**Background**
A builder of palletising and woodworking robots needs a foam vacuum area gripper. It picks boards, panels and cartons from above, in mixed sizes, without being reset between loads. The robot cells supply compressed air only. There is no vacuum line, and no electric power for the gripper itself.

**Goals**
- Lift 25 kg of flat, airtight load that covers the whole face, at 2 m/s² upward, with a safety factor of 2.
- Lift 8 kg on the same terms when the load covers only a third of the face.
- Seal over surface steps of 3 mm.
- Release within 0.5 s of the command.
- Keep any load held for 5 s if the compressed air fails.
- Stay below 80 dB(A) at 1 m.
- Let the user renew the worn contact face with the gripper on the robot.

**Constraints**
- The face is 130 x 640 mm, the format of the robot's tool rack and pallet patterns. Height is at most 80 mm.
- Mass is at most 5.5 kg, without hoses and flange plate.
- Air is dry and filtered, at 5 bar, 6 bar at most. Consumption is at most 550 Nl/min.
- The robot's flange plate has M8 screws in two rows 91 mm apart. Their positions along the bar differ from robot to robot.
- Supply and blow-off hoses have G1/4 fittings and come from above, one at each end. The host's valves control both. Vacuum switches have G1/8 threads and may sit at either end.
- The host's sensor brackets clamp in 10 mm T-slots along both long sides.
- The air round the tool carries wood dust and cardboard fluff.
- Volume is 300 a year. Works cost is to stay under €700, with at most €8,000 of dedicated tooling.

**Design reasoning**

**1. What the grip must hold**

Lifting 25 kg at 2 m/s² takes 25 × 11.8 = 295 N, or 590 N with the safety factor. I work at -30 kPa, because cartons and rough boards leak. That asks for 590 / 0.03 = 19,700 mm² of suction area. A third of the face must hold 8 × 11.8 × 2 = 189 N while the other two thirds lie open to the air. This second case shapes the gripper more than the first.

**2. Ninety-nine cells in a sponge that survives its own vacuum**

Three rows of 33 oblong cells, 28 x 8 mm at 18 mm pitch, give 99 × 210 = 20,800 mm², which is 624 N at -30 kPa.

The remaining 62,400 mm² of sponge carries that force as 10 kPa, and as 23 kPa at -70 kPa. A soft 5 kPa sponge would be crushed. I choose closed-cell EPDM that bears 25 kPa at half its height. At 10 kPa a 20 mm pad gives about 4 mm, enough for a 3 mm step.

The pad is two identical 10 mm layers with peelable adhesive. Only the outer one wears, so it is changed alone.

**3. Closing the cells that hold nothing**

- *Fixed restrictors.* A 1 mm hole passes about 0.65 × 0.785 mm² × 224 m/s = 6.9 l/min at -30 kPa. A load across one end third covers 31 cells whole, and the other 68 would take about 470 l/min for as long as it hangs.
- *Ball valves.* A rush of air lifts a ball onto a seat. What remains is a bleed of about 1 l/min per cell, 68 l/min in all.

I take the balls, because the flow they save is needed for leaky loads. Each is a bought 6 mm stainless ball in a 6.6 mm bore with 3 mm of lift. It closes on the drill's own 118° cone, on a circle of 3.1 mm, clear of the 2.5 mm hole.

A shut ball is held by 7.5 mm² × 0.03 MPa = 0.22 N, but weighs only 9 mN. It would never drop when its cell becomes covered. A notch across each seat therefore lets the cell empty and the ball fall.

Below, the ball rests on the cusps of a clover-shaped opening in a 0.3 mm PET film. The valves work by gravity, so the pad must face down.

**4. Making enough suction from 550 Nl/min**

A ball lifts at about 6.5 l/min, so shutting all 99 takes 640 l/min. A single-stage ejector draws roughly as much air as it consumes. At the brief's limit that is 550 l/min, and some valves would stay open.

Three stages in series use the same drive air again. Three parallel chains each have a 1.7 mm drive throat, then bores of 4.2, 7 and 12 mm. The throats total 6.8 mm² and pass about 460 Nl/min at 5 bar. I estimate 970 to 1,170 l/min of suction behind valves and silencer, still to be tested.

The chains sit 19.5 mm apart in a milled block of 138 x 80 x 22 mm, screwed to the inside of the supply cap. Second nozzle, third nozzle and diffuser are pressed into one cartridge, which pulls out by its tail for cleaning. One NBR sheet is both the port plate's gasket and, with a tongue over each chamber, the three non-return flaps.

**5. One bar as structure, chamber and mounting rail**

Milling the body from solid would start with 13 × 5 × 60 cm × 2.7 = 10.5 kg of aluminium and turn most of it into chips. A 6063-T6 extrusion gives chamber, ribs, T-slots and screw channels in one section, and its die is the one costly tool that the tooling limit has to bear.

- Three of the five floor ribs carry the valve bores. The middle rib's top lies 9.5 mm above the bar's underside and the others' 10, so its valves breathe under the ejector.
- Two top slots stand 91 mm apart and hold eight sliding M8 nuts, so the flange screws can sit where each robot needs them. If one nut carried load and gripper, 354 N, each 2.5 mm lip would see at most 177 N × 5.5 mm / 26 mm³ = 37 MPa.
- Each side has a 10 mm slot for sensor brackets.
- Two 4 mm channels in the floor join the chamber's far end to the supply cap's gauge ports, so a switch works at either end.

**6. Getting the exhaust out through a vacuum chamber**

The exhaust, about 1,560 Nl/min, leaves through the far cap. It runs there in a 60 x 20 x 1.5 mm stock tube with a strip of open-cell foam in a tray that pulls out.

The tube lies inside the vacuum. At -70 kPa its wide wall sees about 0.07 × 57² / 12 / 0.375 = 51 MPa. 6063-T6 yields at about 170 MPa and stands about 70 MPa in fatigue, so it carries this at every pick. Any leak at its ends would feed exhaust back to the suction side. Bonding it would demand exact lengths and block service, so it floats between two sponge gaskets, each squeezed from 6 to 4.2 mm.

**7. Letting go**

Blow-off air enters the exhaust cap through a 2 mm orifice, which holds it to about 180 Nl/min and the chamber to about 0.1 bar. Chamber and cells hold about 1.9 l. Refilling them from -70 kPa takes 0.7 × 1.9 / 3 l/s = 0.44 s. The pulse also flushes the valves.

**8. How each family is made at 300 a year**

- Body: extruded, sawn, drilled, tapped and anodised.
- Caps and ejector block: milled from 6061-T6 bar. A casting tool would not pay.
- Nozzles: turned, the small ones in brass C360, third nozzle and diffuser in 6061-T6.
- Pad layers, film, tape, cap gaskets, duct guide and liner: cut on cheap steel-rule dies.
- Small gaskets and flap sheet: cut from sheet without a die.
- Port plate and liner tray: laser cut from 5052-H32, the tray then bent.
- Silencer duct: sawn from 6063-T6 tube.
- Slot nuts: steel C45 flat bar, sawn, milled and tapped.
- Bought: balls, screws, spring washers, dowels, O-rings, plugs and sealing rings, and the air tank with its drain cock and the non-return valve that are to go with each gripper, all three still missing from the model.

**9. Order of assembly**

1. Lay the body floor upward and drop in the balls. Lay tape and film over two loose 4 mm pins, then draw the pins.
2. Slide four nuts into each top slot.
3. Press the cartridges together, fit their O-rings and push them into the block from its outlet end. Push in the drive nozzles from the other end.
4. Fit flap sheet and port plate. Press the dowels into the supply cap, add its gaskets and screw the block to it.
5. Hang the outlet gasket on the diffusers' tails. Stick the foam guide, which steers the duct along the roof, on top of the duct and slip the duct over the tails.
6. With the bar standing on its floor, slide this unit in and fit four M5 screws.
7. Slide in the lined tray, then fit the exhaust cap with its dowels and gaskets, and the plugs.
8. Stick on the two pad layers, wait an hour, and test covered and uncovered.

**10. Service**

Before any work on the gripper, set down the load, shut off the supply and empty the air tank through its drain cock, since the non-return valve keeps it charged. The outer pad layer peels off on the robot. To remove a cap, turn back that end of the pad. The tray comes out behind the exhaust cap, the ejector with the supply cap.

**11. Check against the brief**

- 25 kg, whole face: met by calculation, 624 N against 590 N at -30 kPa. This load is airtight, so the vacuum can go on toward the ejector's -70 kPa.
- 8 kg, a third of the face: to be tested for a load across one end. Its 31 wholly covered cells give 196 N against 189 N, if -30 kPa holds with 68 cells bleeding. Missed for a long board, 43 mm wide, that lies between two rows: it covers no cell whole, so it must be picked under a row, where 33 cells give 208 N. The buyer has yet to say whether the robot can always do that; if not, the cells need another layout.
- Steps of 3 mm: to be tested.
- Release in 0.5 s: 0.44 s by calculation, to be tested. That leaves 0.06 s for the host's valve and hose; if they take longer, the 2 mm orifice must grow.
- Held for 5 s without air: to be tested, with an air tank in the robot cell. The chamber alone would not hold part-covered loads: sixty-eight bleeds let 1.1 l/s into its 1.45 l, and it loses 15 kPa in about 0.2 s. This is the price of valves that reopen by themselves, and people must stay clear of the load. Each gripper is therefore to come with a 24 l tank and a non-return valve to go before it, which aren't in the model yet. The tank feeds the host's suction valve and nothing else; behind that valve it would delay the release. Five seconds of ejector take 460 / 60 × 5 = 38 Nl, which brings the tank from 5 to about 3.4 bar. Without the safety factor the load needs only 15 of the 30 kPa, and at 15 kPa bleeds and leaks pass less air too. A hose that bursts past the tank would still drop the load, so the instructions allow the gripper only behind a fence that keeps people out. The fence doesn't hold the load, so this case stays open: the buyer must say whether a burst hose counts as failed air, and if it does, the gripper needs a second, separate feed.
- 80 dB(A): to be tested.
- Contact face renewed on the robot: met, with an hour's wait for the adhesive.
- Size: met, 130 x 640 x 70 mm, with 80 mm of height allowed. Plugs and screw heads stay inside the outline.
- Mass: met by estimate, 4.6 to 4.9 kg against 5.5 kg.
- Air: met by calculation at 5 bar, 460 Nl/min against 550. Not shown at 6 bar: about 540 leaves 2 %, which throats 0.02 mm over size would use up, so their tolerance must be set and the flow measured.
- M8, G1/4, G1/8 and 10 mm slots: met. The caps close the slots' ends, so sensor brackets need nuts that go in through the slot's mouth. Whether the host's have them is a question to the buyer; others must be slid in before a cap goes on.
- Dust: to be tested. There is no filter, so fluff can foul seats and bleed notches, and only the blow-off pulse clears them.
- Cost and tooling: not costed. Parts and dies must be priced against €700 and €8,000 before release. The air tank and its valve count towards the works cost. The single extrusion die, steel-rule dies, stock tube and bought balls serve both.

design.py (build123d, millimetres) builds the pieces and their assembly, and ends with product, the parts list, where each made piece names the folder of its shop programs. Its other words: bodies: what moves as one, the first standing still; joins: how the copies of a body hold; joints: a tree, each at 0 in the pose drawn; holds_by: the pair that keeps a setting, or hand, or load; stops: copies that meet at the end of a range; order: each copy with the way it comes from, and how far; show: about six seconds of the product at work; stands: false if it is held, hung or bolted down; mounted: what a wall, door or bench holds; flexes: a piece that bends as the hinge; part_of: the larger machine; limbs: a latch, tab or flap that bends as part of its piece; carries: the load of its use; yearly: how many are made in a year; spec: the ratings, loads, sizes and flows of such a product; tools: tool points with their payload. Part 1 of 2:

FILE: design.py
"""Foam vacuum area gripper 130 x 640 with 99 ball-valved cells and a built-in three-stage ejector.

Pieces are drawn with X along the bar, Y across it and Z from the pad toward the robot; the body's underside is Z = 0.
"""
import math

from build123d import *


# Bar
LENGTH, WIDTH, HEIGHT = 640, 130, 50
CAP_T = 20
BODY_L = LENGTH - 2 * CAP_T
SHOULDER_Z, SHOULDER_R, TOP_R = 30, 42, 1.5  # the side wall curves in above this height
SLOT_W = 10  # mouth of all four T-slots
SLOT_INNER, SLOT_DEPTH, SLOT_LIP = 21, 9, 2.5  # their undercut; all four take the same slot nuts
SIDE_SLOT_Z = 22
FLUTE_Z, FLUTE_PITCH, FLUTES, FLUTE_W, FLUTE_DEPTH = 4.7, 2.4, 4, 1.2, 0.5  # grooves between the fine ribs
TOP_SLOT_Y = 45.5
DIE_R = 0.4  # least corner of the extrusion die

# Vacuum chamber
WALL, FLOOR, ROOF = 2.5, 3, 3
CHAMBER_Y = WIDTH / 2 - SLOT_DEPTH - WALL
CEILING_Z = HEIGHT - SLOT_DEPTH - WALL
ROOF_Y = TOP_SLOT_Y - SLOT_INNER / 2 - ROOF
RIB_PITCH, RIB_W, RIB_TOP = 20.5, 10, 10
MIDDLE_RIB_TOP = 9.5  # lower, so that its valves breathe under the ejector
HAUNCH, HAUNCH_Z = 2.5, 31.5  # metal round the screw channels
RELEASE_D = 4  # air channels in the floor, which join the supply cap's gauge ports to the far end of the chamber
RELEASE_AT = [(side * 48, 6.3) for side in (-1, 1)]

# Pad and cells
PAD_T = 20
LAYER_T = PAD_T / 2
CELL_L, CELL_W, CELL_PITCH, CELLS_IN_ROW = 28, 8, 18, 33
ROWS = [(-2 * RIB_PITCH, 0), (0, 6), (2 * RIB_PITCH, -6)]  # across, and the shift along the bar
CELLS = [(shift + CELL_PITCH * (i - CELLS_IN_ROW // 2), y) for y, shift in ROWS for i in range(CELLS_IN_ROW)]
# The sponge bears 25 kPa at half its height. 208 cm2 of cells load 624 cm2 of it with 10 kPa at -30 kPa, and 23 at the ejector's best, -70.
PAD_SQUEEZE = PAD_T / 2

# Cell valves
FILM_T, FILM_W, FILM_PLAY = 0.3, 120, 0.5
TAPE_T, TAPE_HOLE = 0.2, 8  # the film's adhesive keeps 0.7 clear of the bores
FILM_RECESS = FILM_T + TAPE_T
PILOT_D, PILOT_DEPTH = 4, 5  # tape and film are laid over two loose pins in one plain rib, which are then drawn
PILOTS = [(side * 270, RIB_PITCH) for side in (-1, 1)]
# A ball lifts at about 6.5 l/min: all 99 uncovered need 640 l/min, and the built-in ejector draws about 1100 through them.
# A covered cell draws about 3 l/min, since it is emptied together with the 1.45 l of the chamber.
BALL_D, VALVE_BORE, SEAT_HOLE, BALL_LIFT = 6, 6.6, 2.5, 3
BLEED_D, BLEED_OFFSET = 1.5, 1.5  # a notch across the seat passes 1 l/min: a covered cell whose ball has shut is emptied, and the ball drops
LEAVES, LEAF_D, LEAF_OFFSET = 3, 3.6, 1.6  # the clover in the film, whose cusps carry the ball
CUSP_R = LEAF_OFFSET * math.cos(math.pi / LEAVES) + math.sqrt(LEAF_D**2 / 4 - (LEAF_OFFSET * math.sin(math.pi / LEAVES)) ** 2)
BALL_Z = FILM_T + math.sqrt(BALL_D**2 / 4 - CUSP_R**2)
DRILL_POINT = 118
POINT = 0.5 / math.tan(math.radians(DRILL_POINT / 2))  # length of a drill's point for each mm of diameter
VALVE_DEPTH = BALL_Z + BALL_LIFT + BALL_D / 2 / math.sin(math.radians(DRILL_POINT / 2)) - VALVE_BORE * POINT

# Threads: major diameter, pitch, tap drill, length of thread, depth drilled
M3 = (3, 0.5, 2.5, 8, 10)
M5 = (5, 0.8, 4.2, 13.5, 16)
M8 = (8, 1.25, 6.8)
G1_8 = (9.728, 0.907, 8.8, 10, 40)  # ISO 228 G1/8, for a gauge or vacuum switch
G1_4 = (13.16, 1.337, 11.8, 14.7, 16.8)  # ISO 1179-1 G1/4, for the robot's hoses: 12 of full thread and the lead of a bottoming tap
M3_CLEAR, M3_SINK, M5_CLEAR = 3.4, 6.72, 5.5
LEAD_IN = 0.4

# Caps
SCREW_Y, SCREW_ZS = 59.5, (7, 37)
CAP_SCREWS = [(side * SCREW_Y, z) for side in (-1, 1) for z in SCREW_ZS]
NOTCH_W, NOTCH_DEPTH = 10, 7
PLUG_RECESS = 5
PORT_X = -CAP_T / 2
GASKET_T, GASKET_SEAT, GASKET_PLAY = 2, 1.5, 0.2  # squeezed 0.5 when the metal faces meet, and 0.25 if the sheet is at its thinnest
GASKET_RIM, SCREW_LAND, SEAT_R = 1, 4, 2.6  # metal that stays round the recess
GASKET_WINDOW = [(40, 9.3), (43, 11.7), (50, 11.7), (50, 37.5), (30, 37.5), (30, 45.5)]  # one half
DOWEL_D, DOWEL_L, DOWEL_PRESS, DOWEL_DRILL, DOWEL_SLIP, DOWEL_HOLE_DEPTH = 4, 12, 3.98, 3.8, 4.1, 7
BODY_DOWELS = [(side * RIB_PITCH, 6.5) for side in (-1, 1)]  # in the ends of the two plain ribs
FEED_D, GALLERY_W, GALLERY_DEPTH = 8, 6, 9  # drive air from the port to the nozzles
FEED_DEPTH = 31
COUNTERBORE_D, COUNTERBORE_DEPTH = 10, 6.5
VENTS = [(side * TOP_SLOT_Y, 22) for side in (-1, 1)]  # from the exhaust cap's gauge ports into the chamber
ORIFICE_D, ORIFICE_Z = 2, 37  # holds blow-off air at 5 bar to 180 Nl/min, and the chamber to 0.1 bar
PLENUM_W, PLENUM_H, PLENUM_DEPTH = 54, 14, 16
GRILLE_SLOTS, GRILLE_PITCH, GRILLE_W, GRILLE_H, GRILLE_DEPTH = 7, 8, 6.5, 20, 8  # 850 mm2

# Ejector: X from its face on the cap, Z from the nozzles' axis
AXIS_Z = 21.5
CHAINS, CHAIN_PITCH = 3, 19.5
CHAIN_YS = [CHAIN_PITCH * (i - (CHAINS - 1) / 2) for i in range(CHAINS)]
CHAIN_SPAN = CHAIN_PITCH * (CHAINS - 1)
BLOCK_L, BLOCK_W, BLOCK_TOP, BLOCK_BOTTOM = 138, 80, 11.5, -10.5
BLOCK_H = BLOCK_TOP - BLOCK_BOTTOM
STAGES = [(22, 46), (54, 78), (86, 127)]  # the three suction chambers, from and to
STAGE_W, STAGE_DEPTH, STAGE_R = 57, 20.5, 3.2
DRIVE_SEAT, SECOND_SEAT, THIRD_SEAT, DIFFUSER_SEAT = 8, 10, 13, 17.5  # reamed H7
SEAT_OVERRUN = 4  # the outer two run on past their chambers' corners
THIRD_DRILL, DIFFUSER_DRILL, SEAT_LEAD_IN = 12.8, 17, 0.6  # each one's point leaves a cone for the O-ring in the next wall
SLIP, CARTRIDGE_PLAY = 0.06, 0.1  # off the diameters of the drive nozzles and the cartridges
HEAD_D, HEAD_SEAT, COLLAR_L = 9.6, 10.2, 2
EJECTOR_GASKET_W, EJECTOR_GASKET_WINDOW, EJECTOR_GASKET_PLAY = 16, 9, 0.5  # a narrow ring with room to bulge both ways, so that the block seats flat on the cap
EJECTOR_SCREWS = [(side * 30.5, 4.5) for side in (-1, 1)]
EJECTOR_DOWELS = [(side * 31, -5) for side in (-1, 1)]
PLATE_FROM, PLATE_TO, PLATE_T, PLATE_R = 14, 136, 4, 3
PLATE_SCREWS = [(21 + 27 * i, side * 34.3) for side in (-1, 1) for i in range(5)]
FLAP_SEAT_FROM, FLAP_SEAT_TO, FLAP_SEAT_W = 17, 133, 62.6  # the flap sheet's recess; the plate bears on the metal round it
FLAP_T, FLAP_SEAT_DEPTH = 1.5, 1.15  # 50 Shore A
FLAP_L, FLAP_W, FLAP_SLIT, FLAP_R, FLAP_OPEN = 18, 53, 1.5, 2.5, 10
FLAP_ROOTS = [start + 1 for start, _ in STAGES]
FLAP_WINDOWS = [end + 2 - root for root, (_, end) in zip(FLAP_ROOTS, STAGES)]  # they leave narrow webs, which hardly bow the plate
SUCTION_D, SUCTION_HOLES, SUCTION_PITCH = 10, 4, 13
SUCTION_XS = [root + 11 for root in FLAP_ROOTS]

# Nozzles. Three 1.7 mm throats pass 460 Nl/min at 5 bar. The bare ejector draws about 1450 Nl/min and reaches -70 kPa;
# behind valves, flaps and silencer it draws 1100. Second nozzle, third nozzle and diffuser are pressed together into a cartridge,
# which pulls out by its tail. Each stage's vacuum is deeper than the next one's, and draws the cartridge onto its collar.
DRIVE_L, DRIVE_NOSE, DRIVE_NOSE_L = 27, 4, 6
DRIVE_BORE, DRIVE_BORE_L, THROAT_D, JET_D, JET_L = 3.5, 21, 1.7, 2.2, 2.5
SECOND_L, SECOND_COLLAR, SECOND_BORE, SECOND_MOUTH, SECOND_EXIT, SECOND_CONE = 35, 12, 4.2, 6.4, 5.8, 15
THIRD_L, THIRD_COLLAR, THIRD_BORE, THIRD_EXIT, THIRD_CONE = 64, 17, 7, 9, 22
DIFFUSER_L, DIFFUSER_TAIL, DIFFUSER_BORE, DIFFUSER_EXIT, DIFFUSER_CONE = 66, 16, 12, 14.4, 24
THIRD_CAGE, DIFFUSER_CAGE, CAGE_L = 10, 15, 14  # bored H7; a cage holds the nozzle before it and lets the air in round its jet
THIRD_WINDOW, DIFFUSER_WINDOW, WINDOWS, WINDOW_LAND = 6.5, 9.5, 4, 0.25
SPIGOT_L, SPIGOT_PRESS = 4, 0.04
MOUTH_ANGLE, TAPER_L, LIP, JET_GAP = 60, 3, 0.8, 3
SECOND_X = GASKET_SEAT + DRIVE_L + JET_GAP
THIRD_X = STAGES[1][0] + COLLAR_L
DIFFUSER_X = 111
TAIL_X = DIFFUSER_X + DIFFUSER_L
O_RING_CORD, GROOVE_DEPTH, GROOVE_W = 1.5, 1.2, 2  # squeezed 20 %; the groove's depth counts from the seat
DRIVE_GROOVE, SECOND_GROOVE, THIRD_GROOVE, DIFFUSER_GROOVE = 8, 17, 24.5, 20  # from each nozzle's inlet

# Silencer. The duct is stock tube that floats between two sponge gaskets: the diffusers' tails locate one end, the exhaust cap
# the other, both with room for tube 0.7 over or under size. With the grille it holds the exhaust back by 1.5 kPa.
DUCT_L, DUCT_W, DUCT_H, DUCT_WALL, DUCT_R = 464, 60, 20, 1.5, 3
DUCT_BORE_W, DUCT_BORE_H = DUCT_W - 2 * DUCT_WALL, DUCT_H - 2 * DUCT_WALL
DUCT_SEAT_W, DUCT_SEAT_H, DUCT_LEAD_IN = 61.6, 21, 1.5
DUCT_GASKET_T, DUCT_GASKET_SQUEEZED = 6, 4.2
OUTLET_GASKET_W, OUTLET_GASKET_HOLE = 68, 15.5  # it grips the tails
GUIDE_L, GUIDE_W, GUIDE_T, GUIDE_NOSE, GUIDE_SETBACK = 40, 62, 12, 15, 20  # runs under the roof and brings the duct's end to the cap's lead-in
TRAY_W, TRAY_H, TRAY_T, TRAY_R = 55, 16, 0.5, 1  # the liner's tray, which pulls out of the duct
LINER_L, LINER_W, LINER_T, LINER_SETBACK = 320, 51, 4, 60
BLOCK_X = -BODY_L / 2 - GASKET_SEAT
DUCT_FROM = BLOCK_L + DUCT_GASKET_SQUEEZED
DUCT_TO = DUCT_FROM + DUCT_L
DUCT_SEAT = BLOCK_X + DUCT_TO + DUCT_GASKET_SQUEEZED - BODY_L / 2
TRAY_L = DUCT_TO - TAIL_X

# Slot nuts for the robot's flange plate
NUT_L, NUT_PITCH, NUTS_IN_SLOT = 25, 100, 4
NUT_W, NUT_NECK, NUT_H, NUT_FLANGE = 20, 9.6, 8, 6  # drawn up tight, the neck stays 0.5 under the bar's face
NUT_Z = HEIGHT - SLOT_DEPTH + 0.25
NUTS = [(NUT_PITCH * (i - (NUTS_IN_SLOT - 1) / 2), side * TOP_SLOT_Y) for side in (-1, 1) for i in range(NUTS_IN_SLOT)]

# Bought parts
WASHER_D, WASHER_BORE, WASHER_T = 9.2, 5.6, 1.2
RING_T = 1
PLUG_RING, SCREW_RING = (14, 10.2), (9, 5.2)  # copper sealing rings, outside and bore

UP, DOWN = (Align.CENTER, Align.CENTER, Align.MIN), (Align.CENTER, Align.CENTER, Align.MAX)


class DrilledHole(BasePartObject):
    """A blind hole down -Z that ends in the drill's point; top: (diameter, depth) of its tapped or reamed part."""

    def __init__(self, d, depth, top=None, lead_in=0, point=POINT):
        mouth = (top[0] if top else d) / 2
        rim = [(mouth + lead_in, 0), (mouth, -lead_in)] if lead_in else [(mouth, 0)]
        step = [(mouth, -top[1]), (d / 2, -top[1])] if top else []
        corners = [(0, 0), *rim, *step, (d / 2, -depth), (0, -depth - d * point)]
        section = Face(Wire.make_polygon([(r, 0, z) for r, z in corners]))
        super().__init__(Solid.revolve(section, 360, Axis.Z), mode=Mode.SUBTRACT)


class TappedHole(DrilledHole):
    def __init__(self, thread, point=POINT):
        major, _, core, length, depth = thread
        super().__init__(core, depth, (major, length), point=point)


def facing(way, x=0):
    """A plane across the bar at x, drawn in Y and Z, that looks toward +X or -X. Looking toward -X, Y is mirrored."""
    return Plane((x, 0, 0), x_dir=(0, way, 0), z_dir=(way, 0, 0))


def rounded(corners):
    """A sketch through corners (u, v, radius), anticlockwise."""
    with BuildSketch() as shape:
        Polygon(*[c[:2] for c in corners], align=None)
        for radius in sorted({c[2] for c in corners} - {0}):
            spots = [Vector(u, v) for u, v, r in corners if r == radius]
            fillet([v for v in shape.vertices() if any((Vector(v) - s).length < 1e-6 for s in spots)], radius)
    return shape.sketch


def mirrored(half):
    return half + [(-u, v, r) for u, v, r in reversed(half)]


# Sections


def bar_outline():
    """The outline that body and caps share."""
    top_y = WIDTH / 2 - SHOULDER_R + math.sqrt(SHOULDER_R**2 - (HEIGHT - SHOULDER_Z) ** 2)
    with BuildSketch() as outline:
        with BuildLine():
            Polyline((-WIDTH / 2, SHOULDER_Z), (-WIDTH / 2, 0), (WIDTH / 2, 0), (WIDTH / 2, SHOULDER_Z))
            RadiusArc((WIDTH / 2, SHOULDER_Z), (top_y, HEIGHT), -SHOULDER_R)
            Line((top_y, HEIGHT), (-top_y, HEIGHT))
            RadiusArc((-top_y, HEIGHT), (-WIDTH / 2, SHOULDER_Z), -SHOULDER_R)
        make_face()
        fillet(outline.vertices().group_by(Axis.Y)[-1], TOP_R)
        fillet(outline.vertices().group_by(Axis.Y)[0], DIE_R)
    return outline.sketch


def chamber_outline():
    """The vacuum chamber with its five floor ribs; the outer ribs run into the walls."""
    ribs = []
    for y, rib_top in ((0, MIDDLE_RIB_TOP), (RIB_PITCH, RIB_TOP)):
        ribs += [(y + RIB_W / 2, rib_top, 1), (y + RIB_W / 2, FLOOR, 1), (y + RIB_PITCH - RIB_W / 2, FLOOR, 1), (y + RIB_PITCH - RIB_W / 2, RIB_TOP, 1)]
    wall = [(CHAMBER_Y - HAUNCH, RIB_TOP, 1), (CHAMBER_Y, RIB_TOP + HAUNCH, 1), (CHAMBER_Y, HAUNCH_Z, 1), (CHAMBER_Y - HAUNCH, HAUNCH_Z + HAUNCH, 1)]
    top = [(CHAMBER_Y - HAUNCH, CEILING_Z, 1), (ROOF_Y, CEILING_Z, 1), (ROOF_Y, HEIGHT - ROOF, 1)]
    return rounded(mirrored(ribs + wall + top))


def body_section():
    with BuildSketch() as section:
        add(bar_outline())
        add(chamber_outline(), mode=Mode.SUBTRACT)
        Rectangle(FILM_W + 2 * FILM_PLAY, 2 * FILM_RECESS, mode=Mode.SUBTRACT)
        for side in (-1, 1):
            with Locations((side * WIDTH / 2, SIDE_SLOT_Z)):
                Rectangle(2 * SLOT_DEPTH - 1, SLOT_W, mode=Mode.SUBTRACT)
            with Locations((side * (WIDTH - SLOT_LIP - SLOT_DEPTH) / 2, SIDE_SLOT_Z)):
                RectangleRounded(SLOT_DEPTH - SLOT_LIP, SLOT_INNER, DIE_R, mode=Mode.SUBTRACT)
            with Locations((side * TOP_SLOT_Y, HEIGHT)):
                Rectangle(SLOT_W, 2 * SLOT_DEPTH - 1, mode=Mode.SUBTRACT)
            with Locations((side * TOP_SLOT_Y, HEIGHT - (SLOT_LIP + SLOT_DEPTH) / 2)):
                RectangleRounded(SLOT_INNER, SLOT_DEPTH - SLOT_LIP, DIE_R, mode=Mode.SUBTRACT)
            with Locations([(side * WIDTH / 2, FLUTE_Z + i * FLUTE_PITCH) for i in range(FLUTES)]):
                RectangleRounded(2 * FLUTE_DEPTH, FLUTE_W, DIE_R, mode=Mode.SUBTRACT)
        mouths = [(WIDTH / 2, SIDE_SLOT_Z + way * SLOT_W / 2) for way in (-1, 1)] + [(TOP_SLOT_Y + way * SLOT_W / 2, HEIGHT) for way in (-1, 1)]
        fillet([v for v in section.vertices() if any(math.dist((abs(v.X), v.Y), m) < 1e-6 for m in mouths)], DIE_R)
        with Locations(CAP_SCREWS):
            Circle(M5[2] / 2, mode=Mode.SUBTRACT)
        with Locations(RELEASE_AT):
            Circle(RELEASE_D / 2, mode=Mode.SUBTRACT)
    return section.sketch


def gasket_seat(inset=0):
    """The recess in a cap. It passes inside the screws and reaches just into the side slots."""
    neck, tab, roof = SCREW_Y - SCREW_LAND - inset, SCREW_Y - inset, TOP_SLOT_Y - SLOT_INNER / 2 - GASKET_RIM - inset
    low, high = SCREW_ZS[0] + SCREW_LAND + inset, SCREW_ZS[1] - SCREW_LAND - inset
    shelf, rim = HEIGHT - SLOT_DEPTH - inset, GASKET_RIM + inset
    out, nook = SEAT_R - inset, 1 + inset
    return rounded(mirrored([(neck, rim, out), (neck, low, nook), (tab, low, out), (tab, high, out), (neck, high, nook),
                             (neck, shelf, out), (roof, shelf, nook), (roof, HEIGHT - rim, out)]))


def notch_outline():
    """The four pockets for the screw heads, open to the sides."""
    with BuildSketch() as notches:
        for y, z in CAP_SCREWS:
            with Locations((y + math.copysign(NOTCH_W / 2, y), z)):
                SlotCenterToCenter(NOTCH_W, NOTCH_W)
    return notches.sketch


# Body and caps


def make_body():
    with BuildPart() as body:
        extrude(Plane.YZ * body_section(), amount=BODY_L / 2, both=True)
        with Locations(Plane.XY.reverse()), Locations([(x, -y) for x, y in CELLS]):
            DrilledHole(VALVE_BORE, VALVE_DEPTH)
        with Locations([(x, y, 0) for x, y in CELLS]):
            Cylinder(SEAT_HOLE / 2, RIB_TOP + 1, align=UP, mode=Mode.SUBTRACT)
        with Locations([(x + BLEED_OFFSET, y, 0) for x, y in CELLS]):
            Cylinder(BLEED_D / 2, RIB_TOP + 1, align=UP, mode=Mode.SUBTRACT)
        with Locations(Plane.XY.offset(FILM_RECESS).reverse()), Locations([(x, -y) for x, y in PILOTS]):
            DrilledHole(PILOT_D, PILOT_DEPTH, lead_in=LEAD_IN)
        with Locations(facing(-1, -BODY_L / 2), facing(1, BODY_L / 2)):
            with Locations(CAP_SCREWS):
                Cylinder(M5[0] / 2, M5[3], align=DOWN, mode=Mode.SUBTRACT)
            with Locations(BODY_DOWELS):
                DrilledHole(DOWEL_SLIP, DOWEL_HOLE_DEPTH, lead_in=LEAD_IN)
    return body.part


def cap_blank():
    """What both caps have. The inner face is X = 0, the outer face X = -CAP_T."""
    with BuildPart() as cap:
        extrude(Plane.YZ * bar_outline(), amount=CAP_T, dir=(-1, 0, 0))
        extrude(Plane.YZ * gasket_seat(), amount=GASKET_SEAT, dir=(-1, 0, 0), mode=Mode.SUBTRACT)
        extrude(Plane.YZ.offset(-CAP_T) * notch_outline(), amount=NOTCH_DEPTH, dir=(1, 0, 0), mode=Mode.SUBTRACT)
        with Locations(facing(1)), Locations(CAP_SCREWS):
            Hole(M5_CLEAR / 2, CAP_T)
        with Locations(facing(1, -GASKET_SEAT)), Locations(BODY_DOWELS):
            DrilledHole(DOWEL_DRILL, DOWEL_HOLE_DEPTH, (DOWEL_PRESS, DOWEL_L / 2), LEAD_IN)
        with Locations([(PORT_X, side * TOP_SLOT_Y, HEIGHT - PLUG_RECESS) for side in (-1, 1)]):
            Box(CAP_T, SLOT_INNER, PLUG_RECESS, align=UP, mode=Mode.SUBTRACT)
            TappedHole(G1_8)
        with Locations(facing(1)), Locations(RELEASE_AT):
            DrilledHole(RELEASE_D, -PORT_X)
        with Locations((PORT_X, 0, HEIGHT)):
            TappedHole(G1_4, point=0)
    return cap.part


def make_supply_cap():
    with BuildPart() as cap:
        add(cap_blank())
        with Locations((PORT_X, 0, HEIGHT)):
            DrilledHole(FEED_D, FEED_DEPTH)
        with BuildSketch(facing(1)):
            with Locations((0, AXIS_Z)):
                SlotCenterToCenter(CHAIN_SPAN, GALLERY_W)
        extrude(amount=-GALLERY_DEPTH, mode=Mode.SUBTRACT)
        with Locations(facing(-1, -CAP_T)), Locations([(y, AXIS_Z + z) for y, z in EJECTOR_SCREWS]):
            CounterBoreHole(M5_CLEAR / 2, COUNTERBORE_D / 2, COUNTERBORE_DEPTH, CAP_T)
        with Locations(facing(1, -GASKET_SEAT)), Locations([(y, AXIS_Z + z) for y, z in EJECTOR_DOWELS]):
            DrilledHole(DOWEL_DRILL, DOWEL_HOLE_DEPTH, (DOWEL_PRESS, DOWEL_L / 2), LEAD_IN)
    return cap.part


def make_exhaust_cap():
    with BuildPart() as cap:
        add(cap_blank())
        with BuildSketch(facing(1)):
            with Locations((0, AXIS_Z)):
                RectangleRounded(DUCT_SEAT_W, DUCT_SEAT_H, DUCT_R)
        extrude(amount=-DUCT_SEAT, mode=Mode.SUBTRACT)
        recess_floor = cap.faces().filter_by(Axis.X).filter_by_position(Axis.X, -GASKET_SEAT - 0.01, -GASKET_SEAT + 0.01)[0]
        chamfer(recess_floor.inner_wires().sort_by(SortBy.LENGTH)[-1].edges(), DUCT_LEAD_IN)
        with BuildSketch(facing(1)):
            with Locations((0, AXIS_Z)):
                RectangleRounded(PLENUM_W, PLENUM_H, SEAT_R)
        extrude(amount=-PLENUM_DEPTH, mode=Mode.SUBTRACT)
        with BuildSketch(facing(-1, -CAP_T)):
            with Locations((0, AXIS_Z)), GridLocations(GRILLE_PITCH, 0, GRILLE_SLOTS, 1):
                SlotOverall(GRILLE_H, GRILLE_W, rotation=90)
        extrude(amount=-GRILLE_DEPTH, mode=Mode.SUBTRACT)
        with Locations(facing(1)):
            with Locations(VENTS):
                DrilledHole(RELEASE_D, -PORT_X)
            with Locations((0, ORIFICE_Z)):
                DrilledHole(ORIFICE_D, -PORT_X)
    return cap.part


def make_cap_gasket():
    with BuildPart() as gasket:
        with BuildSketch():
            add(gasket_seat(GASKET_PLAY))
            add(rounded(mirrored([(y, z, 2) for y, z in GASKET_WINDOW])), mode=Mode.SUBTRACT)
            with Locations(RELEASE_AT):
                Circle(RELEASE_D / 2, mode=Mode.SUBTRACT)
            with Locations([(y, z + DOWEL_SLIP / 2) for y, z in BODY_DOWELS]):
                SlotCenterToCenter(DOWEL_SLIP, DOWEL_SLIP, rotation=90, mode=Mode.SUBTRACT)
        extrude(amount=GASKET_T)
    return gasket.part


def make_slot_nut():
    with BuildPart() as nut:
        Box(NUT_L, NUT_W, NUT_FLANGE, align=UP)
        Box(NUT_L, NUT_NECK, NUT_H, align=UP)
        Hole(M8[0] / 2, NUT_H)
    return nut.part


# Suction face


def make_foam_pad():
    """One of the two layers."""
    with BuildPart() as pad:
        with BuildSketch():
            Rectangle(LENGTH, WIDTH)
            with Locations(CELLS):
                SlotOverall(CELL_L, CELL_W, rotation=90, mode=Mode.SUBTRACT)
        extrude(amount=LAYER_T)
    return pad.part


def clover():
    with BuildSketch() as opening:
        with PolarLocations(LEAF_OFFSET, LEAVES, start_angle=90):
            Circle(LEAF_D / 2)
    return opening.sketch


def make_valve_film():
    opening = clover()
    with BuildPart() as film:
        with BuildSketch():
            Rectangle(BODY_L - FILM_PLAY, FILM_W)
            with Locations(CELLS):
                add(opening, mode=Mode.SUBTRACT)
            with Locations(PILOTS):
                Circle(PILOT_D / 2, mode=Mode.SUBTRACT)
        extrude(amount=FILM_T)
    return film.part


def make_film_tape():
    with BuildPart() as tape:
        with BuildSketch():
            Rectangle(BODY_L - FILM_PLAY, FILM_W)
            with Locations(CELLS):
                Circle(TAPE_HOLE / 2, mode=Mode.SUBTRACT)
            with Locations(PILOTS):
                Circle(PILOT_D / 2, mode=Mode.SUBTRACT)
        extrude(amount=TAPE_T)
    return tape.part


# Ejector


def flap_seat(inset=0):
    with BuildSketch() as seat:
        with Locations(((FLAP_SEAT_FROM + FLAP_SEAT_TO) / 2, 0)):
            RectangleRounded(FLAP_SEAT_TO - FLAP_SEAT_FROM - 2 * inset, FLAP_SEAT_W - 2 * inset, STAGE_R - inset)
    return seat.sketch


def make_ejector_block():
    top = Plane.XY.offset(BLOCK_TOP)
    with BuildPart() as block:
        with BuildSketch(facing(1)):
            with Locations((0, BLOCK_TOP - BLOCK_H / 2)):
                Rectangle(BLOCK_W, BLOCK_H)
        extrude(amount=BLOCK_L)
        with BuildSketch(top):
            for start, end in STAGES:
                with Locations(((start + end) / 2, 0)):
                    RectangleRounded(end - start, STAGE_W, STAGE_R)
        extrude(amount=-STAGE_DEPTH, mode=Mode.SUBTRACT)
        extrude(top * flap_seat(), amount=-FLAP_SEAT_DEPTH, mode=Mode.SUBTRACT)
        with Locations(top), Locations(PLATE_SCREWS):
            TappedHole(M3)
        with BuildSketch(facing(1)):
            SlotCenterToCenter(CHAIN_SPAN, EJECTOR_GASKET_W)
        extrude(amount=GASKET_SEAT, mode=Mode.SUBTRACT)
        seats = [(HEAD_SEAT, 0, GASKET_SEAT + COLLAR_L), (DRIVE_SEAT, 0, STAGES[0][0]), (SECOND_SEAT, STAGES[0][1], STAGES[1][0]),
                 (THIRD_SEAT, STAGES[1][1] - SEAT_OVERRUN, STAGES[2][0]), (DIFFUSER_SEAT, STAGES[2][1] - SEAT_OVERRUN, BLOCK_L)]
        for d, start, end in seats:
            with Locations(facing(1, start)), GridLocations(CHAIN_PITCH, 0, CHAINS, 1):
                Cylinder(d / 2, end - start, align=UP, mode=Mode.SUBTRACT)
        for d, face in ((DRIVE_SEAT, facing(-1, GASKET_SEAT + COLLAR_L)), (DIFFUSER_SEAT, facing(1, BLOCK_L))):
            with Locations(face), GridLocations(CHAIN_PITCH, 0, CHAINS, 1):
                Cone(d / 2, d / 2 + LEAD_IN, LEAD_IN, align=DOWN, mode=Mode.SUBTRACT)
        for drill, d, (wall, _) in zip((THIRD_DRILL, DIFFUSER_DRILL), (SECOND_SEAT, THIRD_SEAT), STAGES[1:]):
            with Locations(facing(1, BLOCK_L)), GridLocations(CHAIN_PITCH, 0, CHAINS, 1):
                DrilledHole(drill, BLOCK_L - wall - (drill - d - 2 * SEAT_LEAD_IN) * POINT)
        with Locations(facing(-1)):
            with Locations(EJECTOR_SCREWS):
                TappedHole(M5)
            with Locations(EJECTOR_DOWELS):
                DrilledHole(DOWEL_SLIP, DOWEL_HOLE_DEPTH, lead_in=LEAD_IN)
    return block.part


def make_ejector_gasket():
    with BuildPart() as gasket:
        with BuildSketch():
            SlotCenterToCenter(CHAIN_SPAN, EJECTOR_GASKET_W - 2 * EJECTOR_GASKET_PLAY)
            SlotCenterToCenter(CHAIN_SPAN, EJECTOR_GASKET_WINDOW, mode=Mode.SUBTRACT)
        extrude(amount=GASKET_T)
    return gasket.part


def port_plate_blank():
    with BuildSketch() as blank:
        with Locations(((PLATE_FROM + PLATE_TO) / 2, 0)):
            RectangleRounded(PLATE_TO - PLATE_FROM, BLOCK_W, PLATE_R)
        with Locations([(x, 0) for x in SUCTION_XS]), GridLocations(0, SUCTION_PITCH, 1, SUCTION_HOLES):
            Circle(SUCTION_D / 2, mode=Mode.SUBTRACT)
    return blank.sketch


def make_port_plate():
    with BuildPart() as plate:
        extrude(port_plate_blank(), amount=PLATE_T)
        with Locations(Plane.XY.offset(PLATE_T)), Locations(PLATE_SCREWS):
            CounterSinkHole(M3_CLEAR / 2, M3_SINK / 2, PLATE_T, counter_sink_angle=90)
    return plate.part


def flap_cut(window):
    """The opening round one tongue, which points along +Y from its root."""
    half = FLAP_W / 2
    around = mirrored([(half, 0, FLAP_SLIT / 3), (half + FLAP_SLIT, 0, FLAP_SLIT / 3), (half + FLAP_SLIT, window, FLAP_R)])
    return rounded(around + [(-half, FLAP_L, FLAP_R), (half, FLAP_L, FLAP_R)])


def make_flap_sheet():
    """The port plate's gasket, with a tongue as the non-return flap of each stage. If the air fails, all three shut and keep the vacuum in."""
    cuts = [flap_cut(window) for window in FLAP_WINDOWS]
    with BuildPart() as sheet:
        with BuildSketch():
            add(flap_seat(GASKET_PLAY))
            for root, cut in zip(FLAP_ROOTS, cuts):
                with Locations((root, 0)):
                    add(cut, rotation=-90, mode=Mode.SUBTRACT)
        extrude(amount=FLAP_T)
    return sheet.part


# Each nozzle's outside and inside as (diameter, Z), from its inlet at Z = 0 to its outlet.
DRIVE_D = DRIVE_SEAT - SLIP
SECOND_D, THIRD_D, DIFFUSER_D = (seat - CARTRIDGE_PLAY for seat in (SECOND_SEAT, THIRD_SEAT, DIFFUSER_SEAT))


def collar_and_nose(body, collar, shoulder, cage, outlet, length):
    """A collar that ends at the shoulder, the spigot that is pressed into the next cage, and the nose behind it."""
    spigot = cage + SPIGOT_PRESS
    return [(body, shoulder - COLLAR_L), (collar, shoulder - COLLAR_L), (collar, shoulder), (spigot, shoulder), (spigot, shoulder + SPIGOT_L), (outlet + 2 * LIP, length)]


def venturi(mouth, start, bore, outlet, cone, length):
    """Inlet cone, parallel throat, widening outlet."""
    return [(mouth, start), (bore, start + (mouth - bore) / 2 / math.tan(math.radians(MOUTH_ANGLE / 2))), (bore, length - cone), (outlet, length)]


def chamfered(d, way):
    """The lead-in at an inlet end: way is -1 on the outside and 1 in a cage."""
    return [(d + way * LEAD_IN, 0), (d, LEAD_IN)]


DRIVE_OUTSIDE = [(HEAD_D, 0), (HEAD_D, COLLAR_L), (DRIVE_D, COLLAR_L), (DRIVE_D, DRIVE_L - DRIVE_NOSE_L), (DRIVE_NOSE, DRIVE_L)]
SECOND_OUTSIDE = [(SECOND_MOUTH + 2 * LIP, 0), (SECOND_D, TAPER_L)] + collar_and_nose(SECOND_D, SECOND_COLLAR, THIRD_X - SECOND_X, THIRD_CAGE, SECOND_EXIT, SECOND_L)
THIRD_OUTSIDE = chamfered(THIRD_D, -1) + collar_and_nose(THIRD_D, THIRD_COLLAR, DIFFUSER_X - THIRD_X, DIFFUSER_CAGE, THIRD_EXIT, THIRD_L)
DIFFUSER_OUTSIDE = chamfered(DIFFUSER_D, -1) + [(DIFFUSER_D, BLOCK_L - DIFFUSER_X), (DIFFUSER_TAIL, BLOCK_L - DIFFUSER_X),
                                                (DIFFUSER_TAIL, DIFFUSER_L - TAPER_L), (DIFFUSER_TAIL - 2 * LEAD_IN, DIFFUSER_L)]
SECOND_INSIDE = venturi(SECOND_MOUTH, 0, SECOND_BORE, SECOND_EXIT, SECOND_CONE, SECOND_L)
THIRD_INSIDE = chamfered(THIRD_CAGE, 1) + venturi(THIRD_CAGE, CAGE_L, THIRD_BORE, THIRD_EXIT, THIRD_CONE, THIRD_L)
DIFFUSER_INSIDE = chamfered(DIFFUSER_CAGE, 1) + venturi(DIFFUSER_CAGE, CAGE_L, DIFFUSER_BORE, DIFFUSER_EXIT, DIFFUSER_CONE, DIFFUSER_L)


def turned(outside, inside, seat, groove):
    """A nozzle as it leaves the lathe, with the groove for its O-ring."""
    with BuildPart() as nozzle:
        with BuildSketch(Plane.XZ):
            Polygon(*[(d / 2, z) for d, z in outside + inside[::-1]], align=None)
            with Locations((seat / 2, groove + GROOVE_W / 2)):
                Rectangle(2 * GROOVE_DEPTH, GROOVE_W, mode=Mode.SUBTRACT)
        revolve(axis=Axis.Z)
    return nozzle.part


def window_z(window):
    return CAGE_L - WINDOW_LAND - window / 2


def caged(blank, window):
    """The nozzle with the cross holes in its cage."""
    with BuildPart() as nozzle:
        add(blank)
        with Locations((0, 0, window_z(window))), PolarLocations(0, WINDOWS // 2, angular_range=180):
            Cylinder(window / 2, 2 * DIFFUSER_SEAT, rotation=(0, 90, 0), mode=Mode.SUBTRACT)
    return nozzle.part


def make_drive_nozzle():
    with BuildPart() as nozzle:
        add(turned(DRIVE_OUTSIDE, [(THROAT_D, 0), (THROAT_D, DRIVE_L)], DRIVE_SEAT, DRIVE_GROOVE))
        with Locations(Plane.XY.reverse()):
            DrilledHole(DRIVE_BORE, DRIVE_BORE_L)
        with Locations((0, 0, DRIVE_L)):
            DrilledHole(JET_D, JET_L)
    return nozzle.part


def make_second_nozzle():
    return turned(SECOND_OUTSIDE, SECOND_INSIDE, SECOND_SEAT, SECOND_GROOVE)


def make_third_nozzle():
    return caged(turned(THIRD_OUTSIDE, THIRD_INSIDE, THIRD_SEAT, THIRD_GROOVE), THIRD_WINDOW)


def make_diffuser():
    return caged(turned(DIFFUSER_OUTSIDE, DIFFUSER_INSIDE, DIFFUSER_SEAT, DIFFUSER_GROOVE), DIFFUSER_WINDOW)


# Silencer


def make_silencer_duct():
    with BuildPart() as duct:
        with BuildSketch(Plane.YZ):
            RectangleRounded(DUCT_W, DUCT_H, DUCT_R)
            RectangleRounded(DUCT_BORE_W, DUCT_BORE_H, DUCT_R - DUCT_WALL, mode=Mode.SUBTRACT)
        extrude(amount=DUCT_L)
    return duct.part


def make_liner_tray():
    """A channel, open toward +Z, so that the liner is laid in before both go into the duct."""
    inner = TRAY_W / 2 - TRAY_T
    outside = mirrored([(TRAY_W / 2, 0, TRAY_R + TRAY_T), (TRAY_W / 2, TRAY_H, 0), (inner, TRAY_H, 0), (inner, TRAY_T, TRAY_R)])
    with BuildPart() as tray:
        extrude(Plane.YZ * rounded(outside), amount=TRAY_L, dir=(1, 0, 0))
    return tray.part


def make_silencer_liner():
    with BuildPart() as liner:
        with BuildSketch():
            Rectangle(LINER_L, LINER_W, align=(Align.MIN, Align.CENTER))
        extrude(amount=LINER_T)
    return liner.part


def make_outlet_gasket():
    """It hangs on the diffusers' tails, behind their shoulders."""
    with BuildPart() as gasket:
        with BuildSketch():
            RectangleRounded(OUTLET_GASKET_W, BLOCK_H, DUCT_R)
            with GridLocations(CHAIN_PITCH, 0, CHAINS, 1):
                Circle(OUTLET_GASKET_HOLE / 2, mode=Mode.SUBTRACT)
        extrude(amount=DUCT_GASKET_T)
    return gasket.part


def make_duct_gasket():
    with BuildPart() as gasket:
        with BuildSketch():
            RectangleRounded(DUCT_SEAT_W - 2 * GASKET_PLAY, DUCT_SEAT_H - 2 * GASKET_PLAY, DUCT_R)
            RectangleRounded(PLENUM_W, PLENUM_H, SEAT_R, mode=Mode.SUBTRACT)
        extrude(amount=DUCT_GASKET_T)
    return gasket.part


def make_duct_guide():
    """Its nose is at X = 0 and leads the way into the body."""
    half = [(GUIDE_W / 2, -GUIDE_L, 2), (GUIDE_W / 2, -GUIDE_NOSE, 2), (GUIDE_W / 2 - GUIDE_NOSE / 2, 0, 2)]
    outline = rounded(mirrored(half))
    with BuildPart() as guide:
        with BuildSketch():
            add(outline, rotation=-90)
        extrude(amount=GUIDE_T)
    return guide.part


# Bought parts


def hex_socket(across):
    with BuildSketch() as socket:
        RegularPolygon(across / 2, 6, major_radius=False)
    return socket.sketch


def make_cap_screw(d=5, length=25, head=8.5, key=4):
    with BuildPart() as screw:
        Cylinder(head / 2, d, align=UP)
        Cylinder(d / 2, length, align=DOWN)
        chamfer(screw.edges().group_by(Axis.Z)[-1], 0.4)
        chamfer(screw.edges().group_by(Axis.Z)[0], 0.6)
        extrude(Plane.XY.offset(d) * hex_socket(key), amount=-2.75, mode=Mode.SUBTRACT)
    return screw.part


def make_plate_screw(d=3, length=10, key=2):
    with BuildPart() as screw:
        with BuildSketch(Plane.XZ):
            Polygon((0, 0), (0, -length), (d / 2 - 0.3, -length), (d / 2, 0.3 - length), (d / 2, (d - M3_SINK) / 2), (M3_SINK / 2, 0), align=None)
        revolve(axis=Axis.Z)
        extrude(hex_socket(key), amount=-1.3, mode=Mode.SUBTRACT)
    return screw.part


def make_spring_washer():
    with BuildPart() as washer:
        Cylinder(WASHER_D / 2, WASHER_T, align=UP)
        Hole(WASHER_BORE / 2, WASHER_T)
        with Locations(Location((WASHER_D / 2, 0, WASHER_T / 2), (30, 0, 0))):
            Box(WASHER_D / 2, 0.3, 4 * WASHER_T, mode=Mode.SUBTRACT)
    return washer.part


def make_dowel():
    with BuildPart() as dowel:
        Cylinder(DOWEL_D / 2, DOWEL_L, align=UP)
        chamfer(dowel.edges().filter_by(GeomType.CIRCLE), 0.4)
    return dowel.part


def make_valve_ball():
    with BuildPart() as ball:
        Sphere(BALL_D / 2)
    return ball.part


def make_o_ring(seat):
    with BuildPart() as ring:
        Torus(seat / 2 - 0.5, O_RING_CORD / 2)  # its bore is 2.5 under the seat
    return ring.part


def make_port_plug(length=8, collar=14, high=3, key=5):
    with BuildPart() as plug:
        Cylinder(G1_8[0] / 2, length, align=DOWN)
        chamfer(plug.edges().group_by(Axis.Z)[0], 0.6)
        Cylinder(collar / 2, high, align=UP)
        chamfer(plug.edges().group_by(Axis.Z)[-1], 0.5)
        extrude(Plane.XY.offset(high) * hex_socket(key), amount=-key, mode=Mode.SUBTRACT)
    return plug.part


def make_sealing_ring(outside, bore):
    with BuildPart() as ring:
        Cylinder(outside / 2, RING_T, align=UP)
        Hole(bore / 2, RING_T)
    return ring.part

POSE = Location(Plane((0, 0, WIDTH / 2), x_dir=(0, 1, 0), z_dir=(-1, 0, 0)))
SUPPLY_END, EXHAUST_END = POSE * Pos(-BODY_L / 2, 0, 0), POSE * Pos(BODY_L / 2, 0, 0) * Rot(0, 0, 180)
ENDS = (SUPPLY_END, EXHAUST_END)
EJECTOR = POSE * Pos(BLOCK_X, 0, AXIS_Z)
INWARD, OUTWARD, ACROSS = Rot(0, 90, 0), Rot(0, -90, 0), Location(Plane.YZ)
FLAP_Z = BLOCK_TOP - FLAP_T
SPONGE_SINK = (DUCT_GASKET_T - DUCT_GASKET_SQUEEZED) / 2  # into each of the two faces that squeeze it
TRAY = EJECTOR * Pos(TAIL_X, 0, TRAY_H / 2) * Rot(180, 0, 0)
DRIVES, SECONDS, THIRDS, DIFFUSERS = ([EJECTOR * Pos(x, y, 0) * INWARD for y in CHAIN_YS] for x in (GASKET_SEAT, SECOND_X, THIRD_X, DIFFUSER_X))
PLUG_SEATS = [end * Pos(PORT_X, side * TOP_SLOT_Y, HEIGHT - PLUG_RECESS) for end in ENDS for side in (-1, 1)]
SCREW_SEATS = [end * Pos(NOTCH_DEPTH - CAP_T, y, z) * OUTWARD for end in ENDS for y, z in CAP_SCREWS]
EJECTOR_SCREW_SEATS = [SUPPLY_END * Pos(COUNTERBORE_DEPTH - CAP_T, y, AXIS_Z + z) * OUTWARD for y, z in EJECTOR_SCREWS]
DOWEL_SEATS = [(SUPPLY_END, y, z) for y, z in BODY_DOWELS] + [(SUPPLY_END, y, AXIS_Z + z) for y, z in EJECTOR_DOWELS] + [(EXHAUST_END, y, z) for y, z in BODY_DOWELS]

if __name__ == "__main__":
    ball, nut, screw, washer, dowel, gasket = make_valve_ball(), make_slot_nut(), make_cap_screw(), make_spring_washer(), make_dowel(), make_cap_gasket()
    drive, second, third, diffuser = make_drive_nozzle(), make_second_nozzle(), make_third_nozzle(), make_diffuser()
    drive_ring, second_ring, third_ring, diffuser_ring = make_o_ring(DRIVE_SEAT), make_o_ring(SECOND_SEAT), make_o_ring(THIRD_SEAT), make_o_ring(DIFFUSER_SEAT)
    layer, ejector_screw = make_foam_pad(), make_cap_screw(length=20)
    plate_screw, plug, plug_ring, screw_ring = make_plate_screw(), make_port_plug(), make_sealing_ring(*PLUG_RING), make_sealing_ring(*SCREW_RING)
    assembly = Compound(children=[
        POSE * make_body(),  # Body-1
        SUPPLY_END * make_supply_cap(),  # Supply cap-1
        EXHAUST_END * make_exhaust_cap(),  # Exhaust cap-1
        *[POSE * Pos(0, 0, z) * layer for z in (-LAYER_T, -PAD_T)],  # Foam pad
        POSE * make_valve_film(),  # Valve film-1
        POSE * Pos(0, 0, FILM_T) * make_film_tape(),  # Film tape-1
        *[POSE * Pos(x, y, BALL_Z) * ball for x, y in CELLS],  # Valve ball
        *[POSE * Pos(x, y, NUT_Z) * nut for x, y in NUTS],  # Slot nut
        *[end * Pos(-GASKET_SEAT, 0, 0) * ACROSS * gasket for end in ENDS],  # Cap gasket
        *[seat * washer for seat in SCREW_SEATS],  # Spring washer
        *[seat * Pos(0, 0, WASHER_T) * screw for seat in SCREW_SEATS],  # Cap screw
        *[end * Pos(-GASKET_SEAT - DOWEL_L / 2, y, z) * INWARD * dowel for end, y, z in DOWEL_SEATS],  # Dowel
        EJECTOR * make_ejector_block(),  # Ejector block-1
        EJECTOR * Pos(GASKET_SEAT - GASKET_T, 0, 0) * ACROSS * make_ejector_gasket(),  # Ejector gasket-1
        *[seat * screw_ring for seat in EJECTOR_SCREW_SEATS],  # Screw sealing ring
        *[seat * Pos(0, 0, RING_T) * ejector_screw for seat in EJECTOR_SCREW_SEATS],  # Ejector screw
        *[place * drive for place in DRIVES],  # Drive nozzle
        *[place * Pos(0, 0, DRIVE_GROOVE + GROOVE_W / 2) * drive_ring for place in DRIVES],  # Nozzle O-ring
        *[place * second for place in SECONDS],  # Second nozzle
        *[place * Pos(0, 0, SECOND_GROOVE + GROOVE_W / 2) * second_ring for place in SECONDS],  # Second O-ring
        *[place * third for place in THIRDS],  # Third nozzle
        *[place * Pos(0, 0, THIRD_GROOVE + GROOVE_W / 2) * third_ring for place in THIRDS],  # Third O-ring
        *[place * diffuser for place in DIFFUSERS],  # Diffuser
        *[place * Pos(0, 0, DIFFUSER_GROOVE + GROOVE_W / 2) * diffuser_ring for place in DIFFUSERS],  # Diffuser O-ring
        EJECTOR * Pos(0, 0, FLAP_Z) * make_flap_sheet(),  # Flap sheet-1
        EJECTOR * Pos(0, 0, BLOCK_TOP) * make_port_plate(),  # Port plate-1
        *[EJECTOR * Pos(x, y, BLOCK_TOP + PLATE_T) * plate_screw for x, y in PLATE_SCREWS],  # Plate screw
        EJECTOR * Pos(BLOCK_L - SPONGE_SINK, 0, 0) * ACROSS * make_outlet_gasket(),  # Outlet gasket-1
        EJECTOR * Pos(DUCT_FROM, 0, 0) * make_silencer_duct(),  # Silencer duct-1
        EJECTOR * Pos(DUCT_TO - GUIDE_SETBACK, 0, DUCT_H / 2) * make_duct_guide(),  # Duct guide-1
        TRAY * make_liner_tray(),  # Liner tray-1
        TRAY * Pos(LINER_SETBACK, 0, TRAY_T) * make_silencer_liner(),  # Silencer liner-1
        EXHAUST_END * Pos(-DUCT_SEAT - SPONGE_SINK, 0, AXIS_Z) * ACROSS * make_duct_gasket(),  # Duct gasket-1
        *[seat * plug_ring for seat in PLUG_SEATS],  # Sealing ring
        *[seat * Pos(0, 0, RING_T) * plug for seat in PLUG_SEATS],  # Port plug
    ])


def at(x, y, z, frame=POSE):
    return [round(v, 3) for v in (frame * Pos(x, y, z)).position]


def copies(name, last, first=1):
    return [f"{name}-{i}" for i in range(first, last + 1)]


def made(name, material, finish, **more):
    return {name: {"folder": name.lower().replace(" ", "_"), "material": material, "finish": finish, **more}}


def male(thread, length):
    return [{"male": True, "d": thread[0], "pitch": thread[1], "from": [0, 0, 0], "to": [0, 0, -length]}]


TO_PAD, TO_ROBOT, TO_SUPPLY, TO_EXHAUST = [1, 0, 0], [-1, 0, 0], [0, -1, 0], [0, 1, 0]
BLUE = "#1c46a8 anodised aluminium"
VALVES = [f"valve {i}" for i in range(1, len(CELLS) + 1)]
LOAD_EDGE = 195
UNCOVERED = [name for name, (x, _) in zip(VALVES, CELLS) if x > LOAD_EDGE]
NUT_GAP, END_GAP = NUT_PITCH - NUT_L, BODY_L / 2 - NUTS[-1][0] - NUT_L / 2
NUT_RANGES = [[-END_GAP if i % NUTS_IN_SLOT == 0 else -NUT_GAP, END_GAP if (i + 1) % NUTS_IN_SLOT == 0 else NUT_GAP] for i in range(len(NUTS))]
MIDDLE = len(CELLS) // 2
FLAPS = [f"stage {stage} flap" for stage in range(1, len(STAGES) + 1)]
SUPPLY_MOUTH, BLOW_OFF_MOUTH = (at(PORT_X, 0, HEIGHT - 3, end) for end in ENDS)
EXHAUST_MOUTH = at(2 - CAP_T, 0, AXIS_Z, EXHAUST_END)
CELL_MOUTH = at(*CELLS[MIDDLE], 3 - PAD_T)
PAYLOAD = 25  # kg: 208 cm2 of cells at -30 kPa hold 624 N, twice this load at 2 m/s2

# The gripper has no electrics. Its one supply is air at 5 bar and 460 Nl/min; the suction and blow-off valves,
# their hoses and fittings, the vacuum switch and the emergency stop belong to the robot that carries it.
# The blow-off valve is a 2/2 valve, which keeps the exhaust cap's G1/4 port shut while the gripper holds.
# Its pulse lets the load go and flushes the valves. Dust that passes the 0.3 round a ball passes every nozzle too.
product = {
    "name": "Foam vacuum area gripper 130 x 640",
    "yearly": 300,
    "part_of": "palletising robot",
    "pieces": {
        **made("Body", "aluminium 6063-T6", "anodised aluminium"),
        **made("Supply cap", "aluminium 6061-T6", BLUE),
        **made("Exhaust cap", "aluminium 6061-T6", BLUE),
        **made("Foam pad", "foam", "#1a2020 foam"),  # closed-cell EPDM sponge, 25 kPa at half its height, with a peelable adhesive back
        **made("Valve film", "PET", "white plastic"),
        **made("Film tape", "PET", "clear"),  # a PET carrier with permanent acrylic adhesive on both faces
        **made("Slot nut", "steel C45", "blackened steel"),
        **made("Cap gasket", "rubber NBR", "black rubber"),
        **made("Ejector block", "aluminium 6061-T6", "aluminium"),
        **made("Ejector gasket", "rubber NBR", "black rubber"),
        **made("Drive nozzle", "brass C360", "brass"),
        **made("Second nozzle", "brass C360", "brass"),
        **made("Third nozzle", "aluminium 6061-T6", "aluminium"),
        **made("Diffuser", "aluminium 6061-T6", "aluminium"),
        **made("Flap sheet", "rubber NBR", "black rubber"),
        **made("Port plate", "aluminium 5052-H32", "aluminium"),
        **made("Silencer duct", "aluminium 6063-T6", "aluminium"),
        **made("Liner tray", "aluminium 5052-H32", "aluminium"),
        **made("Silencer liner", "foam", "dark grey foam"),  # self-adhesive open-cell polyurethane
        **made("Outlet gasket", "foam", "black foam"),  # firm closed-cell EPDM
        **made("Duct gasket", "foam", "black foam"),  # firm closed-cell EPDM
        **made("Duct guide", "foam", "white foam"),  # self-adhesive firm polyethylene foam
        "Valve ball": {"bought": "BALL 6", "material": "stainless steel 420", "finish": "stainless steel"},
        "Cap screw": {"bought": "ISO4762 M5x25", "finish": "stainless steel"},
        "Ejector screw": {"bought": "ISO4762 M5x20", "finish": "stainless steel"},  # locked with medium threadlocker
        "Plate screw": {"bought": "ISO10642 M3x10"},  # locked with medium threadlocker
        "Dowel": {"bought": "ISO2338 4x12"},
        "Nozzle O-ring": {"bought": "ORING 5.5x1.5", "material": "rubber NBR"},
        "Second O-ring": {"bought": "ORING 7.5x1.5", "material": "rubber NBR"},
        "Third O-ring": {"bought": "ORING 10.5x1.5", "material": "rubber NBR"},
        "Diffuser O-ring": {"bought": "ORING 15x1.5", "material": "rubber NBR"},
        "Spring washer": {"bought": "spring lock washer M5, DIN 127 B, 5.1 x 9.2 x 1.2", "material": "zinc steel", "finish": "zinc steel", "grams": 0.364},
        "Sealing ring": {"bought": "flat sealing ring DIN 7603 10 x 14 x 1, copper, for M10", "material": "copper, annealed", "finish": "copper", "grams": 0.64},
        "Screw sealing ring": {"bought": "flat sealing ring DIN 7603 5 x 9 x 1, copper, for M5", "material": "copper, annealed", "finish": "copper", "grams": 0.38},
        "Port plug": {"bought": "screw plug DIN908 G1/8, steel, hexagon socket 5", "material": "mild steel S235", "finish": "blackened steel", "grams": 7.1, "threads": male(G1_8, 8)},
    },
    "bodies": {
        "frame": ["Body-1"],
        "pad": ["Foam pad-2"],
        **{f"ball {i}": [f"Valve ball-{i}"] for i in range(1, len(CELLS) + 1)},
        **{f"nut {i}": [f"Slot nut-{i}"] for i in range(1, len(NUTS) + 1)},
    },
    "joins": [
        *[["Film tape-1", face, "glue"] for face in ("Body-1", "Valve film-1")],
        # The pad is stuck on to its very ends. Its outer layer wears, and is changed alone. The inner one stays over the film;
        # it peels at 0.3 N/mm and the film's tape at 1.5, so it too can be changed, or turned back at one end to take a cap off.
        *[["Foam pad-1", other, "glue"] for other in ("Valve film-1", "Body-1", "Supply cap-1", "Exhaust cap-1", "Foam pad-2")],
        *[[f"{spigot}-{i}", f"{cage}-{i}", "press"] for spigot, cage in (("Second nozzle", "Third nozzle"), ("Third nozzle", "Diffuser")) for i in range(1, CHAINS + 1)],
        *[[copy, "Supply cap-1", "press"] for copy in copies("Dowel", 4)],
        *[[copy, "Exhaust cap-1", "press"] for copy in copies("Dowel", 6, 5)],
        ["Silencer liner-1", "Liner tray-1", "glue"],
        ["Duct guide-1", "Silencer duct-1", "glue"],
    ],
    "joints": [
        # Both layers stay stuck on and are squeezed alike; the outer one moves as the pad's face does
        {"name": "pad squeeze", "type": "slide", "on": "frame", "moves": "pad", "at": at(LOAD_EDGE, 0, -LAYER_T / 2), "axis": TO_ROBOT, "range": [0, PAD_SQUEEZE],
         "flexes": "Foam pad-1", "holds_by": "load"},
        # Air lifts a ball and its weight drops it, so the valves work with the pad downward. The balls also roll freely
        *[{"name": name, "type": "slide", "on": "frame", "moves": f"ball {i}", "at": at(x, y, BALL_Z), "axis": TO_ROBOT, "range": [0, BALL_LIFT], "holds_by": "load"}
          for i, (name, (x, y)) in enumerate(zip(VALVES, CELLS), 1)],
        # A nut runs as far as its neighbour, and further if it pushes that along. The screws of the robot's flange plate clamp it
        *[{"name": f"nut slide {i}", "type": "slide", "on": "frame", "moves": f"nut {i}", "at": at(x, y, NUT_Z), "axis": TO_EXHAUST, "range": travel, "holds_by": "hand"}
          for i, ((x, y), travel) in enumerate(zip(NUTS, NUT_RANGES), 1)],
    ],
    "stops": [{"joint": name, "at": lift, "between": [f"Valve ball-{i}", stop]} for i, name in enumerate(VALVES, 1) for lift, stop in ((0, "Valve film-1"), (BALL_LIFT, "Body-1"))],
    "limbs": [
        # A flap curls along its whole length
        *[{"name": name, "of": "Flap sheet-1", "box": [[root, -(FLAP_W + FLAP_SLIT) / 2, -1], [root + FLAP_L + FLAP_SLIT / 2, (FLAP_W + FLAP_SLIT) / 2, FLAP_T + 1]],
         "at": at(root, 0, FLAP_Z + FLAP_T / 2, EJECTOR), "axis": [0, 0, -1], "range": [0, FLAP_OPEN]}
        for name, root in zip(FLAPS, FLAP_ROOTS)],
    ],
    "order": [
        {"put": ["Body-1"]},
        {"put": copies("Valve ball", len(CELLS)), "from": TO_PAD, "travel": 15},
